Hi, the university lab wants its own autonomous underwater vehicle for the student team: one that hovers, swims a pool course alone, homes on a pinger (25 to 35 kHz), shoots two darts, drops two markers and picks up things of up to 1 kg. We need one this year, and the students should be practising with it this term. They'll open it between runs and charge the batteries outside it.

It has to work at 45 m in fresh water (IP68) and hold itself in all six directions, even with one thruster dead. It should make 0.5 m/s ahead and run for 20 minutes on 14.8 V, which our chargers suit. Thruster mountings must take 85 N. If the power dies it must float up, and a diver must be able to stop the thrusters by hand. Lifting sling aside, it goes in a crate of 1.4 x 0.85 x 1.05 m (length, width, height), and the hoist takes 65 kg. Handlers will grab the top with up to 300 N and nudge the front tools with 20 N.

We already own the imaging sonar (127 mm round body, 140 mm head), the velocity log (127 mm head, four 5.5 mm holes on a 112 mm circle) and a Mini-ITX computer, so it must take those. Everything else should stay under $25,000. We can get castings, mouldings, sheet work, welding, all the usual kinds of 3D printing, routing, milling, turning, stamping, extrusions, composites, rubber, circuit boards and plating from the campus shop and its suppliers. Our own lathe has a short bed.

---

## What 45 m and a pool crew ask

- **Pressure:** 1,000 × 9.81 × 45 = 0.44 MPa on every dry housing.
- **Speed:** with the whole 0.74 × 0.95 m front counted as solid and a drag factor of 1.2, 0.5 m/s takes 0.5 × 1,000 × 1.2 × 0.70 × 0.25 = 105 N.
- **Handling:** 300 N on the top, 20 N on the bow tools, 85 N along a thruster.
- **Volume:** one vehicle, this term. Tooling has nothing to spread its cost over, so parts come from stock, sheet, bar or a printer.

## Three dry rooms, stacked

| Layout | Result |
|---|---|
| One hull for everything | 248 mm more hull tube holds the other two vessels' volume. It fits, but the magnetometer sits beside 200 A leads, and changing packs opens the electronics |
| Three vessels end to end | 528 + 528 + 344 = 1,400 mm before caps and connectors: too long for the crate |
| **Three vessels stacked** | Chosen: battery pod on top, main hull in the middle, navigation vessel below |

The velocity log hangs low and the foam sits high, which helps the vehicle stay upright.

## Eight thrusters, toed 30 degrees

Six could control six directions, but one failure would lose one. Four level and four upright units leave at least three of each kind after a failure.

The bought thruster gives 51 N at 16 V, so about 51 × (14.8/16)² = 44 N on our packs.

| Toe of the level four | Ahead | Sideways |
|---|---|---|
| 45° | 4 × 44 × 0.71 = 124 N | 124 N |
| **30°** | 4 × 44 × 0.87 = 152 N | 88 N |

Two of the four run in reverse and give less, so 45° leaves little over 105 N. At 30° each needs 30 N. The upright four give up to 176 N, less what the structure takes from their jets. Each propeller is driven directly: 24 A × 0.021 N m/A = 0.50 N m at peak.

A level thruster stands on a printed wedge. At 85 N the wedge tips about its heel with 8.1 N m; over 19 mm that is 425 N, or 213 N for each of two M5 screws. These pass the side plate into inserts in the upright thruster's spacer, so one pair holds both units.

## A pinned truss round two plates

A welded frame needs a jig for one vehicle and is hard to alter when a tool moves. I use two bent side plates of 3.42 mm aluminium, joined by four 9.53 mm cradles that hold the hull and navigation vessel. Posts and diagonals of straight 20 × 2 mm tube are pinned to the plates. They flood through small holes.

The struts meet at compound angles. Milling each corner means many set-ups, and casting means patterns for one or two pieces. Powder-printed nylon makes any angle without tooling, which serves the cost aim.

The longest laminate strut, a 342 mm diagonal, buckles near π² × 7,000 × 4,637 / 342² = 2.7 kN. A 300 N pull across the middle of a 373 mm brace is harder: 300 × 373 / 4 / 464 mm³ = 60 MPa, a large share of what the laminate bears. If it snaps, a handler can drop the vehicle, so braces and guard rails are 6061 tube of the same size, with a yield near 275 MPa, for about 0.2 kg more.

## Keeping 0.44 MPa out

- **Tubes:** 6061, sawn from stock. Stainless with the same walls would add 12 kg in the three tubes and bring the vehicle to 67 kg. The hull, 222.25 × 3.2 mm, buckles at about 2.2 MPa by the usual short-tube formula, five times the load.
- **Ends:** the lathe is too short for the tubes, so the seal bores are in turned rings, bonded into milled lands. Each cap has two O-rings squeezed 21%.
- **Bow window:** 12 mm cast acrylic sees 1.26 × 0.44 × (55/12)² = 12 MPa, and the 6 mm down window 1.26 × 0.44 × (30/6)² = 14 MPa, against a strength near 70.
- **Hull stern cap:** 10 mm thick, 1.24 × 0.44 × (98/10)² = 52 MPa before its 16 ports raise it locally. Even three times that at a hole's edge, 156 MPa, stays under a yield near 275.
- **Valve lid:** 0.59 × 0.44 × (95/4.76)² = 103 MPa, against a yield near 195.

## Power, and a stop without a shaft seal

Two 14.8 V, 8 Ah packs hold 237 Wh. The 12 V side draws up to 12 A from them, or 12 × 14.8 / 3 = 59 Wh in 20 minutes, which leaves 178 Wh, or 533 W on average, for thrust. Holding 0.5 m/s against the full 105 N would take about 4 × 390 × (30/51)^1.5 = 700 W, which with the 12 V side's 178 W lasts 237 / 878 h, or 16 minutes at best, as two thrusters run in reverse and draw more for the same thrust; hovering at the tasks takes less. To hold that speed for 20 minutes with a fifth of the charge kept back, the packs must grow to at least 14 Ah each: 0.8 × 2 × 14.8 × 14 / 878 = 0.38 h. The thrusters' draw in reverse must set the final size. The pod's length, between sonar and stern float, and the lift then have to be worked out again. The peak is 8 × 24 + 12 = 204 A, so each pack has its own 125 A fuse and pair of leads.

A hand switch through the hull would need a moving seal. Instead a wand with magnets rests outside the aluminium hull and closes a reed switch inside. Pulling it out drops the thrusters' contactor; the computer stays on.

## Bow tools on one air bottle, markers on magnets

Gripper and darts share a regulated 5.5 bar supply. At 45 m the manifold sees 4.4 + 5.5 = 9.9 bar; its valves are rated 12.

The gripper's 14.3 mm cylinder pushes 161 mm² × 0.55 = 88 N. The slanting link carries 96 N, on a 24.6 mm lever, so the finger gets 2.36 N m, or 16.4 N where it holds the work, 144 mm from its pivot. With bare acetal's friction of 0.3 on two faces that carries 2 × 0.3 × 16.4 = 9.8 N, the bare weight of 1 kg, so the fingers have rubber ribs where they hold the work. Glue sticks badly to acetal, so each rib is 8.4 mm cord pressed into an 8 mm notch with a mouth of only 6.9 mm. A friction of 0.6 would carry 2 × 0.6 × 16.4 = 19.7 N, which has to be tested wet. Work that is thinner than about 30 mm, or broad and flat, misses the ribs. At the bare tips, 200 mm from the pivot, the grip carries only 2 × 0.3 × 2.36 / 0.2 = 7.1 N, so the curved fingers must close under such a load, and the tips need rubber too, which isn't in the model yet.

O-rings hold the darts in their barrels. Electromagnets that hold without current keep the markers.

## What each family is made from

| Pieces | Material | Process | What it asks |
|---|---|---|---|
| Side plates, decks, valve lid, gripper cheeks | aluminium 5052-H32 | laser; side plates also bent | 4.5 mm inside bend radius |
| Cradles | aluminium 6061-T6 | laser, edges tapped | plate thick enough for M5 |
| Vessel tubes | aluminium 6061-T6 | sawn, ends bored | stock diameters |
| End rings, caps, tube ends | aluminium 6061-T6 | turned, then milled or drilled | round forms |
| Valve box | aluminium 6061-T6 | milled | 8 mm pocket corners |
| Truss tubes | phenolic laminate; braces and guard rails aluminium 6061-T6 | sawn | straight, bonded ends |
| Joints, clamps, mounts, feet | PA12 | nylon powder printing | inserts or tapping screws |
| Tray rings, fingers | acetal; rubber ribs on the fingers | routed; ribs cut from cord | flat plates |
| Windows | acrylic | laser from cast sheet | seal on untouched faces |
| Floats | foam | milled or turned | simple blocks |

**Bought:** thrusters, speed controllers, packs, wet-mate connectors, cylinder, valves, air bottle, band clamps, seals and screws.

## The hull's cables leave by the stern

Eight thruster leads, five service leads, the tether and the power hose plug into the hull's stern cap. The tray hangs on that cap and draws out with it. The price is a crowded cap and much unplugging. The hose has sealed sockets at both ends, so a cut hose floods neither vessel.

## Building and opening it

1. Bond the struts on a flat jig. Screw the plates to the cradles.
2. Build the trays, close the vessels and strap hull and navigation vessel in.
3. Pin on the arches, then add thrusters, diagonals, belly deck and feet.
4. Add the top deck, sonar, pod, guard and side floats, then the bow tools.
5. Plug in, test the stop and trim in water.

For service, two screws free the stern float; with the plugs off and the caps unscrewed, the hull's tray and the battery sled slide out aft.

## Check against the brief

The model that follows doesn't yet have the larger packs and the longer pod that they need, nor rubber on the fingers' tips, nor the vehicle's cart. All of these hold up its release.

| Target | Verdict |
|---|---|
| One this year, this term | No moulds or patterns; delivery to be confirmed |
| 45 m, IP68 | Sized for it; pressure test to be done |
| Six directions, one thruster dead | Enough thrusters remain; control to be tested |
| 0.5 m/s; 20 minutes | Speed to be tested; 152 N ideal against 105 N. 20 minutes missed at 0.5 m/s held throughout against the full 105 N, which lasts at most about 16 with the packs run flat, until they grow; 20 minutes allows 533 W for thrust |
| 14.8 V; charging outside | Met: two 14.8 V packs, which slide out of the pod on their sled |
| 85 N on a mounting | 213 N a screw; to be tested |
| Floats up | About 1.6 kg of lift estimated as modelled; to be worked out again with the larger packs, then trimmed in water |
| Stop by hand | Wand, about 15 N estimated; to be tested |
| Crate | Met as modelled: about 1.23 × 0.74 × 0.95 m, which leaves 0.17 m of length for a longer pod |
| 65 kg | Met: 55.1 kg as modelled, with 9.9 kg in hand for larger packs and their pod |
| 300 N on top; 20 N on tools | To be tested; 60 MPa in a brace's middle against a yield near 275 |
| 1 kg grip | To be tested wet; 19.7 N on the ribs against 9.8 N. Missed at the bare tips, with 7.1 N, unless the fingers close under the work; rubber there has to be added |
| Two darts, two markers | Carried; aim and release to be tested |
| Pinger to 35 kHz | Hydrophones 19 mm apart, under the 21 mm half wavelength; homing to be tested |
| Sonar, log, computer | Met: a 127 mm collar for the sonar, four M5 threads on a 112 mm circle for the log, the Mini-ITX hole pattern for the computer |
| $25,000 | Not costed; the list of pieces has to be priced before release. Stock tube, printed joints, sheet parts and bought thrusters serve it |

One more trade-off: the gripper reaches about 50 mm below the feet, so that it can close under work on the pool floor. Feet tall enough to clear the fingers would keep them off thin work, and could fold on the one screw that holds each. On a flat floor the vehicle would rest on its fingers, so ashore it belongs on a cart or blocks. Set down without them it can tip onto a handler, so a cart that holds it upright and clear of its fingers must come with it. How the cart grips the feet, with their soles more than 60 mm up, and how wide it must be not to tip still have to be worked out.

design.py (build123d, millimetres) builds the pieces and their assembly, and ends with product, the parts list, where each made piece names the folder of its shop programs. Its other words: bodies: what moves as one, the first standing still; joins: how the copies of a body hold; joints: a tree, each at 0 in the pose drawn; stops: copies that meet at the end of a range; loops: pins that close a linkage; cables: drawn only; order: each copy with the way it comes from, and how far; show: about six seconds of the product at work; yearly: how many are made in a year; spec: the ratings, loads, sizes and flows of such a product; drives: what moves each axis; tools: tool points with their payload; balances: it walks, flies, swims or balances. Part 1 of 5:

FILE: design.py
"""+X runs to the stern, -Y is port, +Z is up."""

import math
from collections import namedtuple

from build123d import *


PORT, STARBOARD, BOW, STERN, UPPER, LOWER = -1, 1, -1, 1, 1, -1
BOTH = (-1, 1)
X, Y, Z = Vector(1, 0, 0), Vector(0, 1, 0), Vector(0, 0, 1)
CUT = Mode.SUBTRACT

# Fasteners, ISO metric coarse, in A4 stainless; screws in metal and the cylinder's rod get medium threadlocker
PITCH = {3: 0.5, 4: 0.7, 5: 0.8}
CLEAR = {3: 3.4, 4: 4.5, 5: 5.5}
INSERT_LENGTH, WASHER_T = {4: 6, 5: 8}, 0.5
# Bore, outside and thickness of the ribbed locking washers under the screws that hold the side plates on the cradles
LOCK_WASHER = (5.3, 9, 0.6)
TAPPING_PILOT, TAPPING_CLEAR, TAPPING_HEAD = 2.7, 4, 7.6

# Side plates
THRUST_Z = 440
PLATE_Y, PLATE_T, BEND_R = 255, 3.42, 4.5
PLATE_INNER = PLATE_Y - PLATE_T
TAB_ROOT, TAB_HALF, TAB_ANGLE, TAB_PIN, TAB_R = 62, 36, 30, 22, 10.5
EAR_ROOT, EAR_ANGLE, EAR_PIN, EAR_PITCH, EAR_R = 241, 55, 12, 26, 10
EYE, EYE_D, SLOT_W = (156, -65), 22, 3.5
VENT_X, VENT_L, VENT_W, VENT_ZS = 109, 24, 6, (30, 8.5, -13, -34.5, -56)
# The sling passes the middle vents; under each cord a short strip covers the cut edge
SLING_X, SLING_Z, STRIP_L, STRIP_T, STRIP_LIP = 104, VENT_ZS[2], 7, 1.5, 2

TUBE_D, TUBE_WALL, GLUE_LINE = 20, 2, 0.15
# Struts and rails flood and drain through small holes
DRAIN, END_DRAIN_Z, END_BORE, RAIL_DRAIN_Z = 3, 19, 6, 44
SPIGOT_D = TUBE_D - 2 * TUBE_WALL - 2 * GLUE_LINE
SOCKET_D = TUBE_D + 2 * GLUE_LINE
TANG_T, TANG_R, TANG_L, TANG_EYE, END_COLLAR, END_L = 5, 7, 12, 5.2, 24, 48
FORK_R, FORK_GAP, FORK_OUTER, FORK_INNER = 11, 5.4, 5, 9
POST_RUN, POST_RISE, DIAGONAL_X, DIAGONAL_RISE = 104, 257, 278, 200
# The starboard side mirrors the port side
RAIL_Y, RAIL_Z, RAIL_BOLT_X = 135, 728, 325
SKID_Y, SKID_Z, SKID_BOLT_X = 140, 152, 320
PLUG_HOLE, PLUG_L, PLUG_RIM = 10, 30, 2
Cross = namedtuple("Cross", "x z half")
BOW_CROSS, STERN_CROSS, SKID_CROSS = Cross(-360, 694, 146), Cross(400, 738, 143), Cross(316, 158, 124)
MID_CROSS, POD_CROSS = Cross(15, 750, 146), Cross(241, 750, 146)
GUARD_CROSS, TOP_CROSS = Cross(-360, 925, 80), Cross(15, 935, 80)
GUARD_X, GUARD_FOOT_Y, GUARD_TOP_Y = -400, 140, 75
CLAMP_SCREW, CLAMP_GAP = 16, 1
# Dowels clock the joints, the sonar's bracket, the gripper's post and the launcher's clamp on their tubes
DOWEL_D, DOWEL_L, DOWEL_HOLE, BOW_DOWEL_Y, SKID_DOWEL_Y = 4, 30, 4.1, 133, 110
GUARD_BOLT_Y, GUARD_JOINT_ZS, TOP_JOINT_ZS = 71, (912, 938), (916, 948)
FOOT_H, FOOT_TOP, FOOT_RIBS = 92, 144, 7
# The gripper hangs lower than the soles, to reach under work on the pool floor: on a flat floor the vehicle rests on its fixed fingers and its stern feet, so ashore it belongs on a cart or on blocks
SOLE_Z = FOOT_TOP - FOOT_H
CLIP_XS, CLIP_L, CLIP_DECK_Y = (-119, 140), 32, 106

# Cradles between the side plates
CRADLE_XS, CRADLE_T, CRADLE_SCREW_ZS = (191, 233), 9.53, (333, 390)
BAND_X = sum(CRADLE_XS) / 2
BAND_PIN_D, BAND_PIN_END = 12, 9.6
BAND_PIN_L = CRADLE_XS[1] - CRADLE_XS[0] - CRADLE_T
LINER_T, BAND_T, BAND_W = 2, 0.8, 19
# Height of the tunnels under the sonar's and the pod's saddles, through which a band is threaded with its trunnion
BAND_TUNNEL = 17
HULL_PIN, NAV_PIN = (55, 456), (42, 420)
HULL_WRAP, NAV_WRAP, POD_WRAP = 76, 96, 200

# Pressure vessels of 8 3/4, 5 1/2 and 4 1/2 inch tube, for 45 m. The lathe is too short for them, so they seal in end rings, bonded into lands that the mill bores
Vessel = namedtuple("Vessel", "x z d wall length land bore flange screw_circle screws")
HULL = Vessel(0, 588, 222.25, 3.2, 478, 218, 196, 236, 220, 6)
NAV = Vessel(0, 299, 139.7, 4.8, 478, 132.5, 123, 156, 141, 6)
POD = Vessel(125, 862, 114.3, 3, 294, 110.5, 98, 144, 131, 4)
# The pod's flanges are cut away to six lugs: four take bolts, two the jack screws
POD_RIM, LUG_R, LUG_ROOT, LUG_T = 118, 7, 8.5, 8
RING_L, RING_SLEEVE, CAP_T, CAP_SPIGOT, CAP_WALL, CAP_FLOOR, SPIGOT_PLAY = 25, 32, 8, 22, 13, 2, 0.15
# A cone in each ring leads the tray up from the tube's bore; a cap is started by two M5 jack screws, or by a blade in the rebate under its flange
LAND_L, RING_CONE, TRAY_EDGE, REBATE_W, REBATE_T = RING_SLEEVE + 0.2, 20, 2, 3, 1.5
# Radial glands for AS568-264, -247 and -239, squeezed 21%
CORD, GLAND_DEPTH, GLAND_W, GLAND_ZS = 3.53, 2.8, 4.8, (-7, -15)
# Face glands for AS568-156, -140 and -165, squeezed 24%
FACE_CORD, FACE_DEPTH, FACE_W = 2.62, 2, 3.6
# Ports: 1/2-20 and 3/4-16 UNF for wet-mate connectors, M30 x 1.5 for the power hose's sockets, M10 x 1.5 for relief valves, vent, depth sensor and main switch
Thread = namedtuple("Thread", "d pitch drill")
SMALL_PORT, LARGE_PORT, HOSE_PORT, VENT_PORT = Thread(12.7, 1.27, 11.5), Thread(19.05, 1.588, 17.5), Thread(30, 1.5, 28.5), Thread(10, 1.5, 8.5)
PORT_CIRCLE, PORT_ANGLES = 68, (63, 36, 9, -18)
THRUSTER_PORTS = {(side, k): (side * PORT_CIRCLE * math.cos(math.radians(a)), PORT_CIRCLE * math.sin(math.radians(a))) for side in BOTH for k, a in enumerate(PORT_ANGLES)}
SERVICE_PORTS = {"sonar": (0, 28), "navigation": (32, 10), "valves": (48, -48), "hydrophones": (-48, -48), "camera": (-32, 10)}
TETHER_AT, HULL_HOSE_AT, POD_HOSE_AT = (0, 64), (0, -63), (0, -11)
STERN_PORTS = {SMALL_PORT: [*THRUSTER_PORTS.values(), *SERVICE_PORTS.values()], LARGE_PORT: [TETHER_AT], HOSE_PORT: [HULL_HOSE_AT], VENT_PORT: [(0, -12)]}
NAV_BOW_PORTS = {LARGE_PORT: [(0, 0)]}
NAV_STERN_PORTS = {SMALL_PORT: [(-28, 0)], VENT_PORT: [(0, 25), (0, -28)]}
POD_STERN_PORTS = {HOSE_PORT: [POD_HOSE_AT], VENT_PORT: [(0, 25), (22, 19)]}
# Camera windows in the bow cap and under the belly
Window = namedtuple("Window", "d t sight seal ring lip screw_circle screws")
BOW_WINDOW, DOWN_WINDOW = Window(130, 12, 100, 107.62 + FACE_CORD, 160, 4, 146, 6), Window(66, 6, 52, 56.82 + FACE_CORD, 86, 4, 76, 4)
BOW_CAP_FLOOR, WINDOW_THREAD, BEZEL_GAP = 8, 10.5, 0.5

# Trays inside the hull and the navigation vessel
Tray = namedtuple("Tray", "vessel top half opening rod_circle")
HULL_TRAY, NAV_TRAY = Tray(HULL, -22, 88, 70, 80), Tray(NAV, -12, 54, 36, 44)
TRAY_RING_T, TRAY_DECK_T, TRAY_TAB_W, TRAY_TAB_L, ROD_D, ROD_ANGLES = 10, 3.04, 24, 8, 7.938, (30, 150, 270)
TRAY_HALF, TRAY_PLAY = HULL.length / 2 + RING_L - CAP_SPIGOT - TRAY_RING_T, 1
# Flanged steel sleeves take the screws' preload through the tray rings and the sled's disc, so that the plastic does not creep
LIMITER_D, LIMITER_BORE, LIMITER_FLANGE, LIMITER_T = 6, 4.3, 8, 1
STANDOFF_L, STANDOFF_HOLE, BOARD_T = 10, 4.2, 1.6
# Boards: where their copies lie, the level of their top, and each connector's place and height
Board = namedtuple("Board", "length width spots top sockets")
HULL_BOARD_TOP, NAV_BOARD_TOP = (tray.vessel.z + tray.top - TRAY_DECK_T + STANDOFF_L + BOARD_T for tray in (HULL_TRAY, NAV_TRAY))
CHANNEL_YS = (-24, -8, 8, 24)
# A power board's two terminals hang under it, in a window of the deck
POWER_BOARD = Board(104, 76, [(164, -42), (164, 42)], HULL_BOARD_TOP, {"plus": (18, 0, -12), "minus": (42, 0, -12), "rail": (-32, 34, 6),
                    **{f"driver {k}": (-30, y, 16) for k, y in enumerate(CHANNEL_YS)}})
STOP_BOARD = Board(86, 66, [(49, -49)], HULL_BOARD_TOP, {"supply": (-25, 28, 7), "port drivers": (-2, 28, 6), "starboard drivers": (19, 28, 6), "coil": (38, 18, 7), "precharge": (38, 7, 7),
                   "valves": (38, -6, 7), "leak": (38, -19, 6), "pod": (24, -28, 6), "reed": (-25, -28, 7), "computer": (-38, -8, 7)})
# A shelf over each power board carries four speed controllers and spreads their heat; fuses and plugs are reached through its window
SHELF_POST_L, DRIVER_SHELF_T, DRIVER_WINDOW, DRIVER, DRIVER_X, DRIVER_YS = 30, 1.9, (-41, 7, -31, 31), (32, 17, 6), 26, (-27, -9, 9, 27)
NAV_BOARD = Board(70, 50, [(-175, 0)], NAV_BOARD_TOP, {"hull": (-25, 0, 7), "log": (18, 15, 7), "inertial": (24, 0, 6), "depth": (18, -15, 4.5)})
BOARD_EDGE = 4.5
# Mini-ITX hole pattern
COMPUTER_AT, COMPUTER_HOLES = (-85, 0), [(-78.7, -78.7), (76.2, -78.7), (76.2, 78.8), (-55.9, 78.8)]
Unit = namedtuple("Unit", "x y length width height level")
SWITCH, DRIVE, SAMPLER = Unit(57, 38, 90, 66, 24, UPPER), Unit(-120, -38, 100, 70, 8, LOWER), Unit(-120, 38, 100, 66, 22, LOWER)
CONVERTER, CONTACTOR = Unit(-25, 0, 61, 117, 30, LOWER), Unit(104, 0, 56, 56, 36, LOWER)
FEED_FUSES, BRANCH_FUSES = Unit(151, -62, 32, 20, 24, LOWER), Unit(46, -52, 60, 36, 26, LOWER)
FANS = [Unit(124, side * 49, 20, 40, 40, LOWER) for side in BOTH]
# Leads cross the hull's deck in grommets
DECK_GROMMETS, GROMMET_HOLE = {"computer": (-190, -45), "sampler": (-190, 45), "branches": (50, -7), "stop": (102, -45)}, 19
LOG_BOX, INERTIAL = Unit(-35, 0, 160, 64, 36, UPPER), Unit(110, 0, 46, 42, 24, UPPER)
CAMERA_W, CAMERA_L, LENS_L, CAMERA_SCREW, CAMERA_X = 29, 30, 30, 9, -215
SLEEVE_SCREW, SLEEVE_SEAT, SLEEVE_GRIP, ROOF_THREAD = 18, 6.4, 25, 6
# The reed lies a little aft of the wand's tip, where the magnets' field runs along it
REED_X, REED_CIRCLE = 21, 91
PACK, SLED_FLOOR, PACK_PLUG, PACK_PLUG_Z, PACK_PIN = (140, 50, 48), -24, (18, 26, 11), -54, (6.5, 7, 12)
# Leak probes lie at the bottom of hull and pod, on the stern disc of tray and sled
PROBE, PROBE_RISE = (8, 14, 4), 8.5
HULL_PROBE_AT = (0, PROBE_RISE - HULL.bore / 2)

# Thrusters
THRUSTER_X, THRUSTER_Y, TOE = 216, 314, 30
DUCT_D, DUCT_L, PROP_D, PAD_R, PAD_HALF, PAD_THREAD, PAD_GRIP, PAD_SEAT = 100, 52, 76, 53, 14, 8, 5, 7.6
# The foot takes four M3 screws on a 19 mm square
PAD_SCREWS = [(i * 9.5, j * 9.5) for i in BOTH for j in BOTH]
MOUNT_X, MOUNT_BOLT, MOUNT_T, MOUNT_PEG, SPACER_T = 147, 22, 8, 48, 16

SONAR_AT, SONAR_TILT, SONAR_D, SONAR_BAND_Z, COLLAR_D, SLEEVE_L = (-262, 0, 839), 8, 127, 17, 143, 108
SPINE_SCREWS = [(-284, -13), (-284, 13)]
POD_BAND_X, POD_CORD_XS, CORD_D = 195, (100, 128), 5
FLOAT_X, FLOAT_L, FLOAT_OUT, FLOAT_TOP, FLOAT_EDGE = -165, 140, 198, 936, 8
ROLL_D, ROLL_L, ROLL_BORE = 142, 174, 25.4 * 51 / 64
# Foam is cut from each side float's inboard face, and plates hang under the deck's stern, until the vehicle floats level with 1.6 kg of lift
FLOAT_POCKET, FLOAT_POCKET_R, FLOAT_POCKET_Y = (146, 118, 101), 12, 111
TRIM_X, TRIM_PLATE, TRIM_PLATES, TRIM_BOLT_Y = 246, (54, 200, 6.35), 4, 80
WAND_X, WAND_SEAT, WAND_AZIMUTH, WAND_RISE, WAND_D, WAND_WALL, WAND_CAP, WAND_L = 12, 28, -45, 38, 22, 3, 34, 180

# Belly deck and what stands on it
DECK_TOP, DECK_T, DECK_HALF = 170, 4.76, 138
LOG_X, LOG_D, LOG_TOP, LOG_SCREW_CIRCLE, LOG_OUTLET = -120, 127, 216, 112, (66, -15)
CAN_AT, CAN_D, CAN_L, CAN_FLANGE, CAN_ROOF, CAN_PORT = (-42, -103), 63.5, 140, 8, 10, (0, -12)
BOX_AT, BOX, BOX_WALL, BOX_FLOOR, LID_T = (120, 0), (196, 116, 33), 15, 11, 4.76
LID_SCREWS = [(x, side * 53.5) for x in (-84, -28, 28, 84) for side in BOTH] + [(93.5, 0), (-93.5, -24), (-93.5, 24)]
BOX_RADII, BOX_SEAL, BOX_SEAL_R, BOARD_LIFT = (10, 8), 10.3, 10, 3.4
VALVE_BOARD = Board(56, 76, [(BOX_AT[0] + 50, 0)], DECK_TOP + BOX_FLOOR + BOARD_LIFT + BOARD_T, {"hull": (17, 20, 6), "magnets": (17, -20, 6), "valves": (-22, 0, 6)})
VALVE_BOARD_AT = (VALVE_BOARD.spots[0][0] - BOX_AT[0], 0)
BOX_FEET = [(x, side * 50) for x in (-56, 56) for side in BOTH]
# Air ports in the box's bow wall, with the fitting outside each. Check valves keep the water of an empty barrel out of the manifold, and let spent air go overboard
AIR_PORTS = {-30: "Air fitting", -18: "Air fitting", -6: "Check valve", 6: "Check valve", 18: "Exhaust valve", 30: "Air fitting"}
BOX_PORT_YS, BOX_PORT_Z, MANIFOLD_SCREWS = (-22, 22), 22, [(-44, 0), (9, 0)]
MANIFOLD_FRONT = -55
TANK_Y, TANK_Z, TANK_D, TANK_X, STAND_XS, STAND_SCREW_YS = 120, 312, 51, -100, (-60, 60), (102, 126)
DROPPER_AT, MARKER_D, MARKER_PITCH, DROPPER_SCREW, MAGNET_Z = (68, -92), 25, 32, 36, 13
ARRAY_AT, ARRAY_PITCH, ARRAY_SCREW = (194, -94), 19, 27

# Gripper
GRIP_Y, CHEEK_GAP, CHEEK_T, LINK_PLAY = -45, 32, 3.04, 0.5
FIXED_T, FINGER_T, PIN_D = 6, 12, 8
# Rubber ribs lie in undercut notches where the fingers hold the work, and stand 2 mm proud
RIB_D, FIXED_RIB, MOVING_RIB = 8, (-364.5, 53.7), (-420.8, 53.5)
# The cylinder's stroke is 2 1/2 inch. Its last 3.5 mm carry the finger's tip in between the fixed ones, so that the piston presses on the thinnest work
RAM_X, STROKE, OVERTRAVEL, RAM_BORE = -368, 60, 3.5, 14.3
SLIDER, KNUCKLE, PIVOT = (RAM_X, 242), (-402, 161), (-361, 195)
JAW_BOLTS, JAW_TIE = [(-343, 196), (-343, 229)], (-349, 66)
BLOCK_BOLTS, BLOCK_Z, POST_BOLTS = [(-388, 324), (-338, 324)], (313, 335), [(-302, 202), (-321, 198)]
PIN_L = CHEEK_GAP + 2 * (CHEEK_T + LINK_PLAY)

# Launcher
LAUNCH_Y, ARM_Y, ARM_CLAMP_Z, BARREL_BORE = 195, 163, 512, 18
Barrel = namedtuple("Barrel", "z d wall mouth length")
LONG_BARREL, SHORT_BARREL = Barrel(488, 22.225, 2.1, -580, 245), Barrel(432, 25, 3.5, -497, 149)
SADDLE_XS, SADDLE_L, SADDLE_SCREW, RAIL_BASE, RAIL_TOP = (-447, -367), 32, (6, 16), 452, 465
COLLAR_XS, COLLAR_L, COLLAR_SCREW = (-508, -366), 36, (9, 12.5)
SHELF_XS, SHELF_T, SHELF_SCREWS = (-342, -296), 12, [(x, LAUNCH_Y + side * 11) for x in (-334, -304) for side in BOTH]
DART_HEAD, DART_TAIL, DART_SEAL_Z, MOUTH_CHAMFER = 30, 120, -20, 0.8
DART_TAPER, DART_BOOM, DART_RING, DART_JOINT = (-62, -96), 5, 20, 20
BALLAST_D, BALLAST_L, BALLAST_Z, DART_CHAMBER = 8, 12, 13, (10, -42, 12)
# O-rings hold by friction: the stop wand's is squeezed 6% and lets go at about 15 N, a dart's is squeezed 10% and takes about 25 N to load
GRIP_CORD, GRIP_W, WAND_GROOVE, DART_GROOVE = 2.5, 3.4, 2.35, 2.25


# ---------------------------------------------------------------- Features that many pieces share

def sin(angle):
    return math.sin(math.radians(angle))


def cos(angle):
    return math.cos(math.radians(angle))


def circle_of(diameter, count, start=0):
    """Points of a bolt circle."""
    return [(diameter / 2 * cos(start + 360 * k / count), diameter / 2 * sin(start + 360 * k / count)) for k in range(count)]


def mirrored(half):
    """A full outline from its right half."""
    return [*half, *[(-p[0], *p[1:]) for p in reversed(half) if p[0]]]


def outline(corners):
    """A face on the XY plane from corners (x, y) or (x, y, radius)."""
    points, ends, edges = [Vector(c[0], c[1]) for c in corners], [], []
    for k, corner in enumerate(corners):
        here = points[k]
        back, on = (points[k - 1] - here).normalized(), (points[(k + 1) % len(points)] - here).normalized()
        radius, half = corner[2] if len(corner) > 2 else 0, math.radians(back.get_angle(on)) / 2
        run = radius / math.tan(half)
        ends.append((here + back * run, here + (back + on).normalized() * (radius / math.sin(half) - radius) if radius else None, here + on * run))
    for k, (start, middle, end) in enumerate(ends):
        if middle is not None:
            edges.append(Edge.make_three_point_arc(start, middle, end))
        if (ends[(k + 1) % len(ends)][0] - end).length > 1e-6:
            edges.append(Edge.make_line(end, ends[(k + 1) % len(ends)][0]))
    face = Face(Wire(edges))
    return face if face.normal_at().Z > 0 else -face


def rectangle(x0, x1, y0, y1, radius=0):
    return outline([(x0, y0, radius), (x1, y0, radius), (x1, y1, radius), (x0, y1, radius)])


def belt(wheels, more=0):
    """The taut line round circles (x, y, radius), listed anticlockwise, and standing off them by more."""
    def leaving(a, b):
        reach = Vector(b[0] - a[0], b[1] - a[1])
        return math.degrees(math.atan2(reach.Y, reach.X) - math.acos((a[2] - b[2]) / reach.length))

    def on(wheel, angle):
        return Vector(wheel[0] + (wheel[2] + more) * cos(angle), wheel[1] + (wheel[2] + more) * sin(angle))

    edges = []
    for k, wheel in enumerate(wheels):
        following = wheels[(k + 1) % len(wheels)]
        first, last = leaving(wheels[k - 1], wheel), leaving(wheel, following)
        edges.append(Edge.make_three_point_arc(on(wheel, first), on(wheel, first + (last - first) % 360 / 2), on(wheel, last)))
        edges.append(Edge.make_line(on(wheel, last), on(following, last)))
    return Wire(edges)


def slab(face, plane, start, end, mode=Mode.ADD):
    """A face laid on a plane and extruded along the plane's normal from start to end."""
    add(Solid.extrude(plane.offset(start) * face, plane.z_dir * (end - start)), mode=mode)


def block(xs, ys, zs, radius=0, mode=Mode.ADD):
    """A block between two values on each axis, with its upright edges rounded."""
    slab(rectangle(*sorted(xs), *sorted(ys), radius), Plane.XY, *sorted(zs), mode)


def peg(start, end, diameter, mode=Mode.ADD):
    reach = Vector(end) - Vector(start)
    with Locations(Plane(start, z_dir=reach)):
        Cylinder(diameter / 2, reach.length, align=(Align.CENTER, Align.CENTER, Align.MIN), mode=mode)


def bore(start, end, diameter):
    peg(start, end, diameter, CUT)


def holes(spots, diameter, z0, z1):
    """A pattern of holes along Z."""
    with Locations(*[(x, y, (z0 + z1) / 2) for x, y in spots]):
        Cylinder(diameter / 2, abs(z1 - z0), mode=CUT)


def socket(mouth, way, depth, diameter=SOCKET_D):
    """A bore with a lead-in."""
    bore(mouth, Vector(mouth) + way * depth, diameter)
    with Locations(Plane(mouth, z_dir=way)):
        Cone(diameter / 2 + 0.6, diameter / 2 - 0.2, 0.8, align=(Align.CENTER, Align.CENTER, Align.MIN), mode=CUT)


def tapped(mouth, way, size, depth):
    """A blind thread, drilled three pitches deeper."""
    bore(mouth, Vector(mouth) + way * depth, size)
    bore(mouth, Vector(mouth) + way * (depth + 3 * PITCH[size]), size - PITCH[size])


def insert_hole(mouth, way, size, beyond=3):
    """The seat of a heat-set insert, with room for the screw's tip."""
    bore(mouth, Vector(mouth) + way * INSERT_LENGTH[size], size + 1)
    bore(mouth, Vector(mouth) + way * (INSERT_LENGTH[size] + beyond), CLEAR[size])


def turned(profile, mode=Mode.ADD):
    """A body about Z from corners (radius, z)."""
    revolve(Plane.XZ * outline(profile), Axis.Z, mode=mode)


def face_gland(diameter, z, way):
    """An O-ring groove in a flat face."""
    inner, outer = (diameter - FACE_W) / 2, (diameter + FACE_W) / 2
    turned([(inner, z), (outer, z), (outer, z + way * FACE_DEPTH), (inner, z + way * FACE_DEPTH)], CUT)


def pipe(diameter, wall, length):
    with BuildPart() as part:
        with BuildSketch():
            Circle(diameter / 2)
            Circle(diameter / 2 - wall, mode=CUT)
        extrude(amount=length)
    return part.part


SIDE_VIEW = Plane((0, 0, 0), x_dir=X, z_dir=-Y)
END_VIEW = Plane((0, 0, 0), x_dir=Y, z_dir=X)


# ---------------------------------------------------------------- The lines of the truss

class Strut(namedtuple("Strut", "tube foot head normal")):
    """A tube between two pins, whose screw heads lie on the side of normal."""

    @property
    def way(self):
        return (self.head - self.foot).normalized()

    @property
    def lift(self):
        """Upward, square to the tube."""
        return (Z - self.way * self.way.Z).normalized()

    @property
    def cut_length(self):
        return math.floor((self.head - self.foot).length - 2 * END_COLLAR)

    @property
    def start(self):
        """Where the tube begins."""
        return (self.foot + self.head) / 2 - self.way * (self.cut_length / 2)

    @property
    def foot_pin(self):
        return Plane(self.foot, x_dir=self.way, z_dir=self.normal)

    @property
    def head_pin(self):
        return Plane(self.head, x_dir=-self.way, z_dir=self.normal)


def bend_end(angle):
    """Where the middle of the side plate leaves a bend: how far on, and how far from the centre line."""
    middle = BEND_R + PLATE_T / 2
    return middle * sin(angle), PLATE_Y - PLATE_T / 2 - middle * (1 - cos(angle))


def post(side, end, level):
    along, normal = Vector(end * cos(EAR_ANGLE), -side * sin(EAR_ANGLE)), Vector(end * sin(EAR_ANGLE), side * cos(EAR_ANGLE))
    on, out = bend_end(EAR_ANGLE)
    foot = Vector(end * (EAR_ROOT + on), side * out, THRUST_Z + level * EAR_PITCH / 2) + along * EAR_PIN - normal * ((PLATE_T + TANG_T) / 2)
    tube = "Launcher post tube" if (side, end, level) == (STARBOARD, BOW, UPPER) else "Post tube"
    return Strut(tube, foot, foot + along * POST_RUN + Z * (level * POST_RISE), normal)


def diagonal(side, end, level):
    """The two diagonals of a V lie on either face of the plate's tab."""
    along, normal = Vector(0, -side * sin(TAB_ANGLE), level * cos(TAB_ANGLE)), Vector(0, side * cos(TAB_ANGLE), level * sin(TAB_ANGLE))
    on, out = bend_end(TAB_ANGLE)
    foot = Vector(0, side * out, THRUST_Z + level * (TAB_ROOT + on)) + along * TAB_PIN - normal * (side * end * (PLATE_T + TANG_T) / 2)
    return Strut("Diagonal tube", foot, foot + along * DIAGONAL_RISE + X * (end * DIAGONAL_X), normal)


def guard_strut(tube, side, foot, head, flat):
    """A strut of the sonar guard; its tangs lie in the plane that holds the direction flat."""
    foot, head = Vector(foot[0], side * foot[1], foot[2]), Vector(head[0], side * head[1], head[2])
    normal = (head - foot).cross(flat).normalized()
    return Strut(tube, foot, head, normal * math.copysign(1, normal.Y * side))


def guard_post(side):
    return guard_strut("Guard post tube", side, (GUARD_X, GUARD_FOOT_Y, 704), (GUARD_X, GUARD_TOP_Y, 920), X)


def guard_rail(side):
    return guard_strut("Guard rail tube", side, (-315, GUARD_TOP_Y, 926), (-12, GUARD_TOP_Y, 926), Z)


def mid_post(side):
    return guard_strut("Mid post tube", side, (MID_CROSS.x, GUARD_FOOT_Y, 778), (TOP_CROSS.x, 85, 910), X)


def brace(side):
    return guard_strut("Brace tube", side, (362, GUARD_FOOT_Y, 750), (44, GUARD_TOP_Y, 934), Z)


def arm_clamp_plane():
    """On the launcher's post: Z runs up the post, X toward the arm."""
    centre = LAUNCHER_POST.foot + LAUNCHER_POST.way * ((ARM_CLAMP_Z - LAUNCHER_POST.foot.Z) / LAUNCHER_POST.way.Z)
    toward = Vector(-300, ARM_Y, ARM_CLAMP_Z) - centre
    return Plane(centre, x_dir=toward - LAUNCHER_POST.way * toward.dot(LAUNCHER_POST.way), z_dir=LAUNCHER_POST.way)


LAUNCHER_POST = post(STARBOARD, BOW, UPPER)
ARM_CLAMP, ARM_SCREW, ARM_D = arm_clamp_plane(), 18, 23
SONAR_PLANE = Plane(SONAR_AT, x_dir=Y, z_dir=(cos(SONAR_TILT), 0, sin(SONAR_TILT)))
WAND_WAY = Vector(cos(WAND_RISE) * cos(WAND_AZIMUTH), cos(WAND_RISE) * sin(WAND_AZIMUTH), sin(WAND_RISE))
WAND_TIP = Vector(WAND_X, 0, HULL.z) + Vector(0, -cos(WAND_SEAT), sin(WAND_SEAT)) * ((HULL.d + WAND_D) / 2)
HULL_LOOP = [(0, 0, HULL.d / 2), *[(side * HULL_PIN[0], HULL_PIN[1] - HULL.z, BAND_PIN_D / 2) for side in BOTH]]
NAV_LOOP = [(0, 0, NAV.d / 2), *[(-side * NAV_PIN[0], NAV_PIN[1] - NAV.z, BAND_PIN_D / 2) for side in BOTH]]
SONAR_LOOP = [(0, 0, COLLAR_D / 2), (-28, -80, 4), (28, -80, 4)]
POD_LOOP = [(0, 0, POD.d / 2 + LINER_T), (-48, -66, 4), (48, -66, 4)]
POD_CORD_LOOP = [(0, 0, POD.d / 2), (-50, -116, 6), (50, -116, 6)]


# ---------------------------------------------------------------- Side plates and cradles

def plate_face():
    """The flat middle of a side plate, with its slots and holes."""
    ear = EAR_PITCH / 2 + EAR_R
    half = [(TAB_HALF, -TAB_ROOT), (TAB_HALF + 4, -TAB_ROOT + 2, 3), (96, -TAB_ROOT + 2, 52), (166, -137, 66), (EAR_ROOT + 2, -137, 34), (EAR_ROOT + 2, -42, 6),
            (EAR_ROOT - 6, -ear - 6, 3), (EAR_ROOT - 6, -ear, 2), (EAR_ROOT, -ear), (EAR_ROOT, ear), (EAR_ROOT - 6, ear, 2), (EAR_ROOT - 6, 34, 5), (TAB_HALF, TAB_ROOT)]
    with BuildSketch() as sketch:
        add(outline(mirrored(half)))
        for length, z in ((70, 39), (160, 26), (92, -42)):
            with Locations((0, z)):
                SlotOverall(length, SLOT_W, mode=CUT)
        with Locations(*[(36.5 * k, -25) for k in range(-2, 3)]):
            SlotOverall(14, SLOT_W, mode=CUT)
        for end in BOTH:
            with Locations((end * 73, -43)):
                SlotOverall(14, SLOT_W, rotation=90, mode=CUT)
            with Locations(*[(end * VENT_X, z) for z in VENT_ZS]):
                SlotOverall(VENT_L, VENT_W, mode=CUT)
            with Locations((end * BAND_X, -77)):
                SlotOverall(50, 22, rotation=90, mode=CUT)
            eye = Vector(end * EYE[0], EYE[1])
            with Locations(eye):
                Circle(EYE_D / 2, mode=CUT)
            for radius, angles in ((16.5, (75, 200, 325)), (23.5, (150, 205, 260))):
                SlotArc(Edge.make_three_point_arc(*[eye + Vector(end * cos(a), sin(a)) * radius for a in angles]), SLOT_W, mode=CUT)
            with Locations(*[(end * x, z - THRUST_Z) for x in CRADLE_XS for z in CRADLE_SCREW_ZS], *[(end * MOUNT_X, z * MOUNT_BOLT) for z in BOTH]):
                Circle(CLEAR[5] / 2, mode=CUT)
            with Locations((end * (MOUNT_X + MOUNT_PEG), 0)):
                Circle(3.25, mode=CUT)
    return sketch.face()


def tab_face():
    """The pointed tab that takes two diagonals; Y runs away from the bend."""
    with BuildSketch() as sketch:
        add(outline([(-TAB_HALF, 0), (TAB_HALF, 0), (0, TAB_PIN + 15.5, TAB_R + 0.2)]))
        with Locations((0, TAB_PIN)):
            Circle(CLEAR[5] / 2, mode=CUT)
    return sketch.face()


def ear_face():
    """The ear that takes two posts; Y runs away from the bend."""
    half = EAR_PITCH / 2 + EAR_R
    with BuildSketch() as sketch:
        add(outline([(-half, 0), (half, 0), (half, EAR_PIN + EAR_R, EAR_R), (-half, EAR_PIN + EAR_R, EAR_R)]))
        with Locations((-EAR_PITCH / 2, EAR_PIN), (EAR_PITCH / 2, EAR_PIN)):
            Circle(CLEAR[5] / 2, mode=CUT)
    return sketch.face()


# Flanges of a side plate: outline, half width, distance of the bend from the middle, direction on the plate, angle
PLATE_FLANGES = [(tab_face, TAB_HALF, TAB_ROOT, turn, TAB_ANGLE) for turn in (0, 180)] + [(ear_face, EAR_PITCH / 2 + EAR_R, EAR_ROOT, turn, EAR_ANGLE) for turn in (90, 270)]


def make_side_plate():
    """Z = 0 is the outer face; tabs and ears are bent inboard."""
    with BuildPart() as part:
        extrude(plate_face(), PLATE_T, dir=Z)
        for face, half, root, turn, angle in PLATE_FLANGES:
            hinge = Axis((0, root, PLATE_T + BEND_R), X)
            section = Plane((0, root, 0), x_dir=X, z_dir=-Y) * rectangle(-half, half, 0, PLATE_T)
            flange = Solid.extrude(Pos(0, root) * face(), Z * PLATE_T).rotate(hinge, angle)
            with Locations(Rot(0, 0, turn)):
                add(Solid.revolve(section, angle, hinge))
                add(flange)
    return part.part


def grommet(hole, sheet, lip):
    outer, inner = hole / 2, hole / 2 - 3.5
    with BuildPart() as part:
        turned([(inner, -1.5, 1), (outer + lip, -1.5, 1), (outer + lip, 0), (outer, 0), (outer, sheet), (outer + lip, sheet), (outer + lip, sheet + 1.5, 1), (inner, sheet + 1.5, 1)])
    return part.part


def make_grommet():
    """Lines an eye of the side plate, for a thruster's cable."""
    return grommet(EYE_D, PLATE_T, 1.5)


def make_deck_grommet():
    return grommet(GROMMET_HOLE, TRAY_DECK_T, 1)


def make_edge_strip():
    """A U that sits on the upper edge of a vent; the origin lies on that edge, in the plate's outer face."""
    outer, inner = -STRIP_T, PLATE_T + STRIP_T
    section = [(-STRIP_T, outer, STRIP_T), (STRIP_LIP, outer), (STRIP_LIP, 0), (0, 0), (0, PLATE_T), (STRIP_LIP, PLATE_T), (STRIP_LIP, inner), (-STRIP_T, inner, STRIP_T)]
    with BuildPart() as part:
        slab(outline(section), END_VIEW, -STRIP_L / 2, STRIP_L / 2)
    return part.part


def cradle_face():
    """X runs across the vehicle, Y counts from the thruster plane."""
    half = [(0, -75), (50, -100), (76, -100, 8), (120, -72, 30), (226, -119, 20), (PLATE_INNER, -119), (PLATE_INNER, -38), (150, -38, 30), (104, 4, 30), (86, 64, 5), (66, 64), (0, 60)]
    with BuildSketch() as sketch:
        add(outline(mirrored(half)))
        for vessel in (HULL, NAV):
            with Locations((0, vessel.z - THRUST_Z)):
                Circle(vessel.d / 2 + LINER_T, mode=CUT)
        add(rectangle(-27, 27, -54, 20, 14), mode=CUT)
        for side in BOTH:
            add(outline([(side * 140, -52, 6), (side * 230, -52, 10), (side * 230, -105, 10), (side * 140, -66, 6)]), mode=CUT)
            with Locations((side * 92, -36)):
                Circle(23, mode=CUT)
            with Locations((side * 79, 12)):
                Circle(10, mode=CUT)
            with Locations(*[(side * y, z - THRUST_Z) for y, z in (HULL_PIN, NAV_PIN)]):
                Circle(5, mode=CUT)
    return sketch.face()


CRADLE_THREAD = 14


def make_cradle():
    with BuildPart() as part:
        extrude(cradle_face(), CRADLE_T, dir=Z)
        for side in BOTH:
            for z in CRADLE_SCREW_ZS:
                tapped((side * PLATE_INNER, z - THRUST_Z, CRADLE_T / 2), X * -side, 5, CRADLE_THREAD)
    return part.part


BAND_PIN_PROFILE = [(0, -8), (BAND_PIN_END / 2 - 0.5, -8), (BAND_PIN_END / 2, -7.5), (BAND_PIN_END / 2, 0), (BAND_PIN_D / 2, 0), (BAND_PIN_D / 2, BAND_PIN_L),
                    (BAND_PIN_END / 2, BAND_PIN_L), (BAND_PIN_END / 2, BAND_PIN_L + 7.5), (BAND_PIN_END / 2 - 0.5, BAND_PIN_L + 8), (0, BAND_PIN_L + 8)]


def make_band_pin():
    """Spans a pair of cradles; a band pulls on it."""
    with BuildPart() as part:
        turned(BAND_PIN_PROFILE)
    return part.part


def liner(vessel, wrap, width):
    """A rubber strip laid round a vessel, from the X axis on."""
    with BuildPart() as part:
        revolve(Plane.XZ * rectangle(vessel.d / 2, vessel.d / 2 + LINER_T, -width / 2, width / 2), Axis.Z, wrap)
    return part.part


HULL_LINER, NAV_LINER, POD_LINER = (HULL, HULL_WRAP, 9), (NAV, NAV_WRAP, 9), (POD, POD_WRAP, 30)


def make_hull_liner():
    return liner(*HULL_LINER)


def make_nav_liner():
    return liner(*NAV_LINER)


def make_pod_liner():
    return liner(*POD_LINER)


def band(loop, buckle_angle, coils=0):
    """A T-bolt band clamp, drawn up round a vessel and its anchors; it may have a spring under its nut."""
    radius, spring = loop[0][2] + BAND_T, 4 * coils
    with BuildPart() as part:
        extrude(Face(belt(loop, BAND_T)), BAND_W / 2, both=True)
        with Locations(Rot(0, 0, buckle_angle)):
            for y in (-26, 24):
                seat = math.sqrt(radius ** 2 - y ** 2)
                block((seat - 4, radius + 8), (y - 6, y + 6), (-BAND_W / 2 + 0.5, BAND_W / 2 - 0.5), 3)
            peg((radius + 4, -26, 0), (radius + 4, 50 + spring / 2, 0), 6.35)
            slab(outline(circle_of(11.5, 6)), Plane((radius + 4, 0, 0), z_dir=Y), 29.5 + spring, 38 + spring)
            for k in range(coils):
                with Locations(Plane((radius + 4, 32 + 4 * k, 0), z_dir=Y)):
                    Torus(4.2, 1.4)
            peg((radius + 4, -4, -8), (radius + 4, -4, 8), 5)
        extrude(Face(belt(loop)), BAND_W, both=True, mode=CUT)
    return part.part


def make_hull_band():
    return band(HULL_LOOP, 172)


def make_nav_band():
    return band(NAV_LOOP, 190, 5)


def make_sonar_band():
    return band(SONAR_LOOP, 185)


def make_pod_band():
    return band(POD_LOOP, 165)


# ---------------------------------------------------------------- Tubes and their ends

TUBE_END_PROFILE = [(0, -TANG_R), (TANG_R, -TANG_R, TANG_R), (TANG_R, TANG_L), (TUBE_D / 2, END_COLLAR - 2), (TUBE_D / 2, END_COLLAR), (SPIGOT_D / 2, END_COLLAR),
                    (SPIGOT_D / 2, END_L - 1), (SPIGOT_D / 2 - 1, END_L), (0, END_L)]


def make_tube_end():
    """Bonded into a strut; the pin runs along Y through the origin."""
    with BuildPart() as part:
        turned(TUBE_END_PROFILE)
        for side in BOTH:
            block((-TUBE_D, TUBE_D), (side * TANG_T / 2, side * TUBE_D), (-TUBE_D, TANG_L), mode=CUT)
        bore((0, -TANG_T, 0), (0, TANG_T, 0), TANG_EYE)
        holes([(0, 0)], END_BORE, END_DRAIN_Z - 2, END_L)
        bore((0, -TUBE_D, END_DRAIN_Z), (0, TUBE_D, END_DRAIN_Z), DRAIN)
    return part.part


PLUG_PROFILE = [(0, -PLUG_RIM), (TUBE_D / 2 - 0.5, -PLUG_RIM), (TUBE_D / 2, 0.5 - PLUG_RIM), (TUBE_D / 2, 0), (SPIGOT_D / 2, 0), (SPIGOT_D / 2, PLUG_L - 1), (SPIGOT_D / 2 - 1, PLUG_L), (0, PLUG_L)]


def make_rail_plug():
    """Closes a rail and keeps its bolt from crushing it."""
    with BuildPart() as part:
        turned(PLUG_PROFILE)
        bore((0, -TUBE_D, PLUG_HOLE), (0, TUBE_D, PLUG_HOLE), CLEAR[5])
    return part.part


PLUG_THREAD = 14


def make_tapped_plug():
    with BuildPart() as part:
        turned(PLUG_PROFILE)
        tapped((0, 0, -PLUG_RIM), Z, 5, PLUG_THREAD)
    return part.part


TUBE_LENGTHS = {strut.tube: strut.cut_length for strut in (post(1, 1, 1), LAUNCHER_POST, diagonal(1, 1, 1), guard_post(1), guard_rail(1), mid_post(1), brace(1))} | {
    "Bow cross tube": 2 * BOW_CROSS.half, "Upper cross tube": 2 * MID_CROSS.half, "Stern cross tube": 2 * STERN_CROSS.half, "Lower cross tube": 2 * SKID_CROSS.half,
    "Guard cross tube": 2 * GUARD_CROSS.half, "Top cross tube": 2 * TOP_CROSS.half, "Upper rail": 2 * (RAIL_BOLT_X + PLUG_HOLE), "Lower rail": 2 * (SKID_BOLT_X + PLUG_HOLE)}
# Holes across the tubes, as (z, diameter). A rail has a bolt hole and a drain at each end; at the stern, the hole for the gripper's dowel drains its tube
TUBE_HOLES = {**{name: [(z, diameter) for start, diameter in ((PLUG_HOLE, CLEAR[5]), (RAIL_DRAIN_Z, DRAIN)) for z in (start, TUBE_LENGTHS[name] - start)] for name in ("Upper rail", "Lower rail")},
              "Bow cross tube": [(BOW_CROSS.half + y, DOWEL_HOLE) for y in (-BOW_DOWEL_Y, 0, BOW_DOWEL_Y)],
              "Lower cross tube": [(SKID_CROSS.half + y, DOWEL_HOLE) for y in (-SKID_DOWEL_Y, GRIP_Y, SKID_DOWEL_Y)],
              "Guard cross tube": [(GUARD_CROSS.half + side * GUARD_BOLT_Y, CLEAR[5]) for side in BOTH],
              "Top cross tube": [(TOP_CROSS.half + side * GUARD_BOLT_Y, TAPPING_CLEAR) for side in BOTH],
              "Launcher post tube": [((ARM_CLAMP.origin - LAUNCHER_POST.start).length, DOWEL_HOLE)]}


def make_tube(name):
    with BuildPart() as part:
        add(pipe(TUBE_D, TUBE_WALL, TUBE_LENGTHS[name]))
        for z, diameter in TUBE_HOLES.get(name, []):
            bore((0, -TUBE_D, z), (0, TUBE_D, z), diameter)
    return part.part


# ---------------------------------------------------------------- Printed joints of the truss

def fork_boss(pin, root=None, lug=False):
    """The boss round a pin, drawn out toward the point root."""
    back = pin.to_local_coords(root) if root else None
    face = Face(belt([(0, 0, FORK_R), (back.X, back.Y, FORK_R)])) if root else Face(Wire.make_circle(FORK_R))
    slab(face, pin, TANG_T / 2 if lug else -FORK_GAP / 2 - FORK_INNER, FORK_GAP / 2 + FORK_OUTER)


def is_lug(side, end):
    """The diagonal that lies inside the plate's tab is bolted behind a single cheek; the other sits in a fork."""
    return side == end


def fork_slot(pin, opening=None, lug=False):
    """The slot for a tang, open toward the strut and toward opening, with the holes for its screw and insert."""
    room = TANG_R + 0.6
    ways = [Vector(1, 0.2), Vector(1, -0.2)]
    if opening:
        toward = Vector(opening.dot(pin.x_dir), opening.dot(pin.y_dir))
        ways += [toward, (toward + X).normalized()]
    for way in ways:
        slab(Face(belt([(0, 0, room), (40 * way.X, 40 * way.Y, room + 1)])), pin, -FORK_GAP / 2, TANG_T / 2 if lug else FORK_GAP / 2, CUT)
    with Locations(Plane(pin.origin + pin.x_dir * (TANG_L - 0.6), z_dir=pin.x_dir)):
        Cone(TANG_R + 1.5, TUBE_D + 4, 40, align=(Align.CENTER, Align.CENTER, Align.MIN), mode=CUT)
    head, back = pin.origin + pin.z_dir * (FORK_GAP / 2 + FORK_OUTER), pin.origin - pin.z_dir * (FORK_GAP / 2 + FORK_INNER)
    bore(head, back, CLEAR[5])
    bore(head, head + pin.z_dir * 30, 11)
    if not lug:
        bore(back, back + pin.z_dir * INSERT_LENGTH[5], 6)
        bore(back, back - pin.z_dir * 45, 7)


def rail_seat(y, z, xs, way):
    """A round-bottomed groove in which a rail is laid from the side way (+1 above, -1 below)."""
    slab(Face(belt([(y, z, TUBE_D / 2), (y, z + way * 40, TUBE_D / 2 + 3)])), END_VIEW, *sorted(xs), CUT)


def dowel_hole(centre):
    """For a dowel that comes from below and passes the tube at centre."""
    bore(Vector(centre) - Z * DOWEL_L, Vector(centre) + Z * (DOWEL_L / 2), DOWEL_HOLE)


def side_slab(corners, ys):
    """A body seen from the side, between two values of Y."""
    slab(outline(corners), SIDE_VIEW, -max(ys), -min(ys))


def upper_corner_origin(side, end):
    return Vector(end * RAIL_BOLT_X, side * RAIL_Y, RAIL_Z)


def upper_corner(side, end):
    """Joins a post, a diagonal, a rail, a cross tube and a strut of the guard."""
    upright, slant = post(side, end, UPPER), diagonal(side, end, UPPER)
    guard, cross = (guard_post(side), BOW_CROSS) if end == BOW else (brace(side), STERN_CROSS)
    bow_shape = [(-296, 680, 4), (-296, 722, 3), (-340, 722, 3), (-345, 714, 3), (-386, 714, 2), (-386, 704), (-408, 700, 5), (-404, 677, 12), (-330, 676, 8)]
    stern_shape = [(296, 690, 4), (366, 690, 3), (366, 712, 3), (378, 722, 3), (420, 722, 4), (420, 755, 4), (376, 755, 3), (370, 744), (346, 734, 3), (296, 732, 3)]
    with BuildPart() as part:
        with Locations(-upper_corner_origin(side, end)):
            side_slab(bow_shape if end == BOW else stern_shape, (side * 120, side * 150))
            fork_boss(upright.head_pin, upright.head + Vector(end * 7, -side * 10))
            fork_boss(slant.head_pin, slant.head + X * (end * 24), is_lug(side, end))
            fork_boss(guard.foot_pin, guard.foot + (Vector(6, 0, -10) if end == BOW else Vector(6, 0, -14)))
            rail_seat(side * RAIL_Y, RAIL_Z, (end * 250, end * (RAIL_BOLT_X + PLUG_HOLE + PLUG_RIM + 1)), UPPER)
            insert_hole((end * RAIL_BOLT_X, side * RAIL_Y, RAIL_Z - TUBE_D / 2 - 1), -Z, 5, 6)
            bore((end * RAIL_BOLT_X, side * RAIL_Y, RAIL_Z), (end * RAIL_BOLT_X, side * RAIL_Y, RAIL_Z - TUBE_D / 2 - 1), 7)
            if end == BOW:
                socket((cross.x, side * 120, cross.z), Y * side, cross.half - 120)
                dowel_hole((cross.x, side * BOW_DOWEL_Y, cross.z))
            else:
                # Open to the stern: two screws free the float, and with hose and cables unplugged the hull's tray and the battery sled slide out
                seat = Face(belt([(cross.x, cross.z, SOCKET_D / 2), (cross.x + 30, cross.z, SOCKET_D / 2 + 1)]))
                slab(seat, SIDE_VIEW, *sorted((-side * 119, -side * (cross.half + PLUG_RIM))), CUT)
                bore((cross.x, side * 120, cross.z), (cross.x, side * 160, cross.z), CLEAR[5])
            fork_slot(upright.head_pin)
            fork_slot(slant.head_pin, lug=is_lug(side, end))
            fork_slot(guard.foot_pin, -X if end == BOW else guard.lift)
    return part.part


def make_port_bow_corner():
    return upper_corner(PORT, BOW)

def make_starboard_bow_corner():
    return upper_corner(STARBOARD, BOW)


def make_port_stern_corner():
    return upper_corner(PORT, STERN)


def make_starboard_stern_corner():
    return upper_corner(STARBOARD, STERN)


def lower_corner(side):
    """As it stands at the bow; turned half round, it serves the other side's stern."""
    upright, slant = post(side, BOW, LOWER), diagonal(side, BOW, LOWER)
    with BuildPart() as part:
        with Locations((SKID_BOLT_X, -side * SKID_Y, -SKID_Z)):
            side_slab([(-298, 156, 3), (-298, 186, 8), (-330, 186, 12), (-330, 156, 3)], (side * 122, side * 152))
            peg((-SKID_CROSS.x, side * 98, SKID_CROSS.z), (-SKID_CROSS.x, side * 129, SKID_CROSS.z), TUBE_D + 9)
            fork_boss(upright.head_pin, upright.head + Z * -8)
            fork_boss(slant.head_pin, slant.head + X * -24, is_lug(side, BOW))
            rail_seat(side * SKID_Y, SKID_Z, (-250, -345), LOWER)
            insert_hole((-SKID_BOLT_X, side * SKID_Y, SKID_Z + TUBE_D / 2 + 1), Z, 5, 4)
            bore((-SKID_BOLT_X, side * SKID_Y, SKID_Z), (-SKID_BOLT_X, side * SKID_Y, SKID_Z + TUBE_D / 2 + 1), 7)
            socket((-SKID_CROSS.x, side * 98, SKID_CROSS.z), Y * side, SKID_CROSS.half - 98)
            dowel_hole((-SKID_CROSS.x, side * SKID_DOWEL_Y, SKID_CROSS.z))
            fork_slot(upright.head_pin)
            fork_slot(slant.head_pin, lug=is_lug(side, BOW))
    return part.part


def make_left_lower_corner():
    return lower_corner(PORT)


def make_right_lower_corner():
    return lower_corner(STARBOARD)


def guard_joint(side):
    """Joins a guard post, a guard rail and the guard's bow cross tube."""
    upright, rail, (low, high) = guard_post(side), guard_rail(side), GUARD_JOINT_ZS
    with BuildPart() as part:
        with Locations((-GUARD_CROSS.x, -side * GUARD_TOP_Y, -GUARD_CROSS.z)):
            side_slab([(-398, low, 2), (-322, low, 3), (-322, high, 3), (-398, high, 8)], (side * 62, side * 84))
            peg((GUARD_CROSS.x, side * 54, GUARD_CROSS.z), (GUARD_CROSS.x, side * 70, GUARD_CROSS.z), TUBE_D + 5.6)
            fork_boss(upright.head_pin)
            fork_boss(rail.foot_pin)
            socket((GUARD_CROSS.x, side * 54, GUARD_CROSS.z), Y * side, GUARD_CROSS.half - 54)
            holes([(GUARD_CROSS.x, side * GUARD_BOLT_Y)], CLEAR[5], low, high)
            fork_slot(upright.head_pin)
            fork_slot(rail.foot_pin, Z)
    return part.part


def make_port_guard_joint():
    return guard_joint(PORT)


def make_starboard_guard_joint():
    return guard_joint(STARBOARD)


def top_joint(side):
    """Joins a mid post, a guard rail, a brace and the top cross tube."""
    upright, rail, stay, (low, high) = mid_post(side), guard_rail(side), brace(side), TOP_JOINT_ZS
    with BuildPart() as part:
        with Locations((-TOP_CROSS.x, -side * GUARD_TOP_Y, -TOP_CROSS.z)):
            side_slab([(-4, low, 3), (34, low, 3), (38, high, 8), (-4, high, 10)], (side * 62, side * 86))
            peg((TOP_CROSS.x, side * 54, TOP_CROSS.z), (TOP_CROSS.x, side * 70, TOP_CROSS.z), TUBE_D + 5.6)
            fork_boss(upright.head_pin, upright.head + upright.way * 14)
            fork_boss(rail.head_pin, rail.head + X * 10)
            fork_boss(stay.head_pin, stay.head - X * 10)
            socket((TOP_CROSS.x, side * 54, TOP_CROSS.z), Y * side, TOP_CROSS.half - 54)
            holes([(TOP_CROSS.x, side * GUARD_BOLT_Y)], TAPPING_CLEAR, TOP_CROSS.z, high)
            holes([(TOP_CROSS.x, side * GUARD_BOLT_Y)], TAPPING_PILOT, low - 2, TOP_CROSS.z)
            fork_slot(upright.head_pin)
            fork_slot(rail.head_pin, Z)
            fork_slot(stay.head_pin, stay.lift)
    return part.part


def make_port_top_joint():
    return top_joint(PORT)


def make_starboard_top_joint():
    return top_joint(STARBOARD)


CLAMP_HALF, CLAMP_SEAT, CLAMP_PILOT, MID_CLAMP_L, POD_CLAMP_L = 22, 15, 10.6, 50, 34
CLAMP_SCREWS = [(0, -CLAMP_SCREW), (0, CLAMP_SCREW)]


def clamp_top(length, height):
    """The upper half of a clamp on a rail along X, with two pilot holes. Outboard is -Y."""
    block((-length / 2, length / 2), (-CLAMP_HALF, CLAMP_HALF), (CLAMP_GAP / 2, height), 4)
    bore((-length, 0, 0), (length, 0, 0), TUBE_D)
    holes(CLAMP_SCREWS, TAPPING_PILOT, 0, CLAMP_PILOT)


def clamp_bottom(length, depth):
    """The lower half, with its two screws sunk."""
    slab(outline([(-CLAMP_HALF, -CLAMP_GAP / 2), (-CLAMP_HALF, -depth, 4), (CLAMP_HALF, -depth, 4), (CLAMP_HALF, -CLAMP_GAP / 2)]), END_VIEW, -length / 2, length / 2)
    bore((-length, 0, 0), (length, 0, 0), TUBE_D)
    holes(CLAMP_SCREWS, TAPPING_CLEAR, -depth, 0)
    holes(CLAMP_SCREWS, TAPPING_HEAD, -depth, -CLAMP_SEAT)


def make_mid_clamp():
    """Carries the middle cross tube and the foot of a mid post."""
    pin, rise = mid_post(PORT).foot_pin, MID_CROSS.z - RAIL_Z
    with BuildPart() as part:
        clamp_top(MID_CLAMP_L, 22)
        slab(outline([(-18, 20), (18, 20), (12, 39, 4), (-12, 39, 4)]), SIDE_VIEW, -CLAMP_HALF + 1, 17)
        with Locations((-MID_CROSS.x, RAIL_Y, -RAIL_Z)):
            fork_boss(pin, pin.origin - pin.x_dir * 12)
            fork_slot(pin, X)
            fork_slot(pin, -X)
        socket((0, CLAMP_HALF, rise), -Y, CLAMP_HALF + MID_CROSS.half - RAIL_Y)
    return part.part


def make_mid_clamp_cap():
    with BuildPart() as part:
        clamp_bottom(MID_CLAMP_L, 26)
    return part.part


WAND_SLEEVE, WAND_GRIP_Z = (48, 112), 101


def make_wand_holder():
    """The port mid clamp's cap, with the sleeve that guides the stop wand; an O-ring in it holds the wand."""
    tip = WAND_TIP - Vector(MID_CROSS.x, -RAIL_Y, RAIL_Z)
    with BuildPart() as part:
        clamp_bottom(MID_CLAMP_L, 26)
        peg((15, -8, -19), tip + WAND_WAY * 76, 20)
        peg(tip + WAND_WAY * WAND_SLEEVE[0], tip + WAND_WAY * WAND_SLEEVE[1], WAND_D + 9)
        peg(tip + WAND_WAY * (WAND_SLEEVE[1] - 6), tip + WAND_WAY * WAND_SLEEVE[1], WAND_D + 14)
        socket(tip + WAND_WAY * WAND_SLEEVE[1], -WAND_WAY, WAND_SLEEVE[1], WAND_D + 0.6)
        bore(tip + WAND_WAY * (WAND_GRIP_Z - GRIP_W / 2), tip + WAND_WAY * (WAND_GRIP_Z + GRIP_W / 2), WAND_D + 2 * WAND_GROOVE)
    return part.part


def make_pod_clamp():
    with BuildPart() as part:
        clamp_top(POD_CLAMP_L, 37)
        fillet(part.faces().sort_by(Axis.Z)[-1].edges(), 2.5)
        socket((0, CLAMP_HALF, POD_CROSS.z - RAIL_Z), -Y, CLAMP_HALF + POD_CROSS.half - RAIL_Y)
    return part.part


def make_pod_clamp_cap():
    with BuildPart() as part:
        clamp_bottom(POD_CLAMP_L, 24)
    return part.part


def make_deck_clip():
    """Clamps on a lower rail; the belly deck hangs under its lip."""
    lip, deck = SKID_Y - CLIP_DECK_Y, DECK_TOP - SKID_Z
    with BuildPart() as part:
        clamp_top(CLIP_L, 24)
        slab(outline([(-CLAMP_HALF + 4, 22), (CLAMP_HALF - 4, 22), (CLAMP_HALF - 4, deck), (lip + 8, deck), (lip + 8, 32, 3), (-CLAMP_HALF + 4, 32, 7)]), END_VIEW, -CLIP_L / 2 + 0.5, CLIP_L / 2 - 0.5)
        insert_hole((0, lip, deck), Z, 4, 4)
    return part.part


def make_deck_clip_cap():
    with BuildPart() as part:
        clamp_bottom(CLIP_L, 22)
    return part.part


FOOT_SECTIONS, FOOT_SEAT = [(0, 54, 13), (45, 43, 12), (FOOT_H, 21, 9)], FOOT_H - 12


def make_foot():
    """A hollow ribbed pyramid that stands cornerwise to the rail, which lies in its top."""
    with BuildPart() as part:
        for z, width, radius in FOOT_SECTIONS:
            with BuildSketch(Plane.XY.offset(z)):
                RectangleRounded(width, width, radius, rotation=45)
        loft(ruled=True)
        for k in range(FOOT_RIBS):
            z = 7 + 9.5 * k
            (z0, w0, _), (z1, w1, _) = FOOT_SECTIONS[:2] if z < FOOT_SECTIONS[1][0] else FOOT_SECTIONS[1:]
            with Locations((0, 0, z)):
                with PolarLocations((w0 + (w1 - w0) * (z - z0) / (z1 - z0)) / 2 + 1.4, 4, 45):
                    Box(6, 40, 3, mode=CUT)
        turned([(0, 0), (20, 0), (15, 45), (6, FOOT_SEAT), (0, FOOT_SEAT)], CUT)
        holes([(0, 0)], CLEAR[5], 0, FOOT_H)
        bore((-20, 0, FOOT_H + SKID_Z - FOOT_TOP), (20, 0, FOOT_H + SKID_Z - FOOT_TOP), TUBE_D)
    return part.part


# ---------------------------------------------------------------- Thrusters

def make_thruster():
    """Duct, struts, nose and stator of the bought unit. The nose points along Z; the foot faces X."""
    with BuildPart() as part:
        turned([(46, -DUCT_L / 2), (DUCT_D / 2 + 0.5, 8, 130), (48.5, DUCT_L / 2, 1.5), (44.5, DUCT_L / 2, 1.5), (39.5, 15, 24), (39.5, -9, 70), (43.5, -DUCT_L / 2)])
        turned([(0, -38), (9, -38, 8), (19, -22, 6), (19, -18), (5, -18), (5, 24), (20, 24), (20, 54, 42), (6, 76, 7), (0, 76)])
        for angle in (60, 180, 300):
            with Locations(Rot(0, 0, angle)):
                side_slab([(15, 54), (15, 42), (43, 19), (47, 19), (47, 25.5)], (-1.25, 1.25))
        block((44, PAD_R), (-PAD_HALF, PAD_HALF), (-PAD_HALF, PAD_HALF))
        peg((-46, 0, 18), (-51, 0, 18), 5)
        for spot in PAD_SCREWS:
            bore((PAD_R, *spot), (PAD_R - PAD_THREAD, *spot), 3)
    return part.part
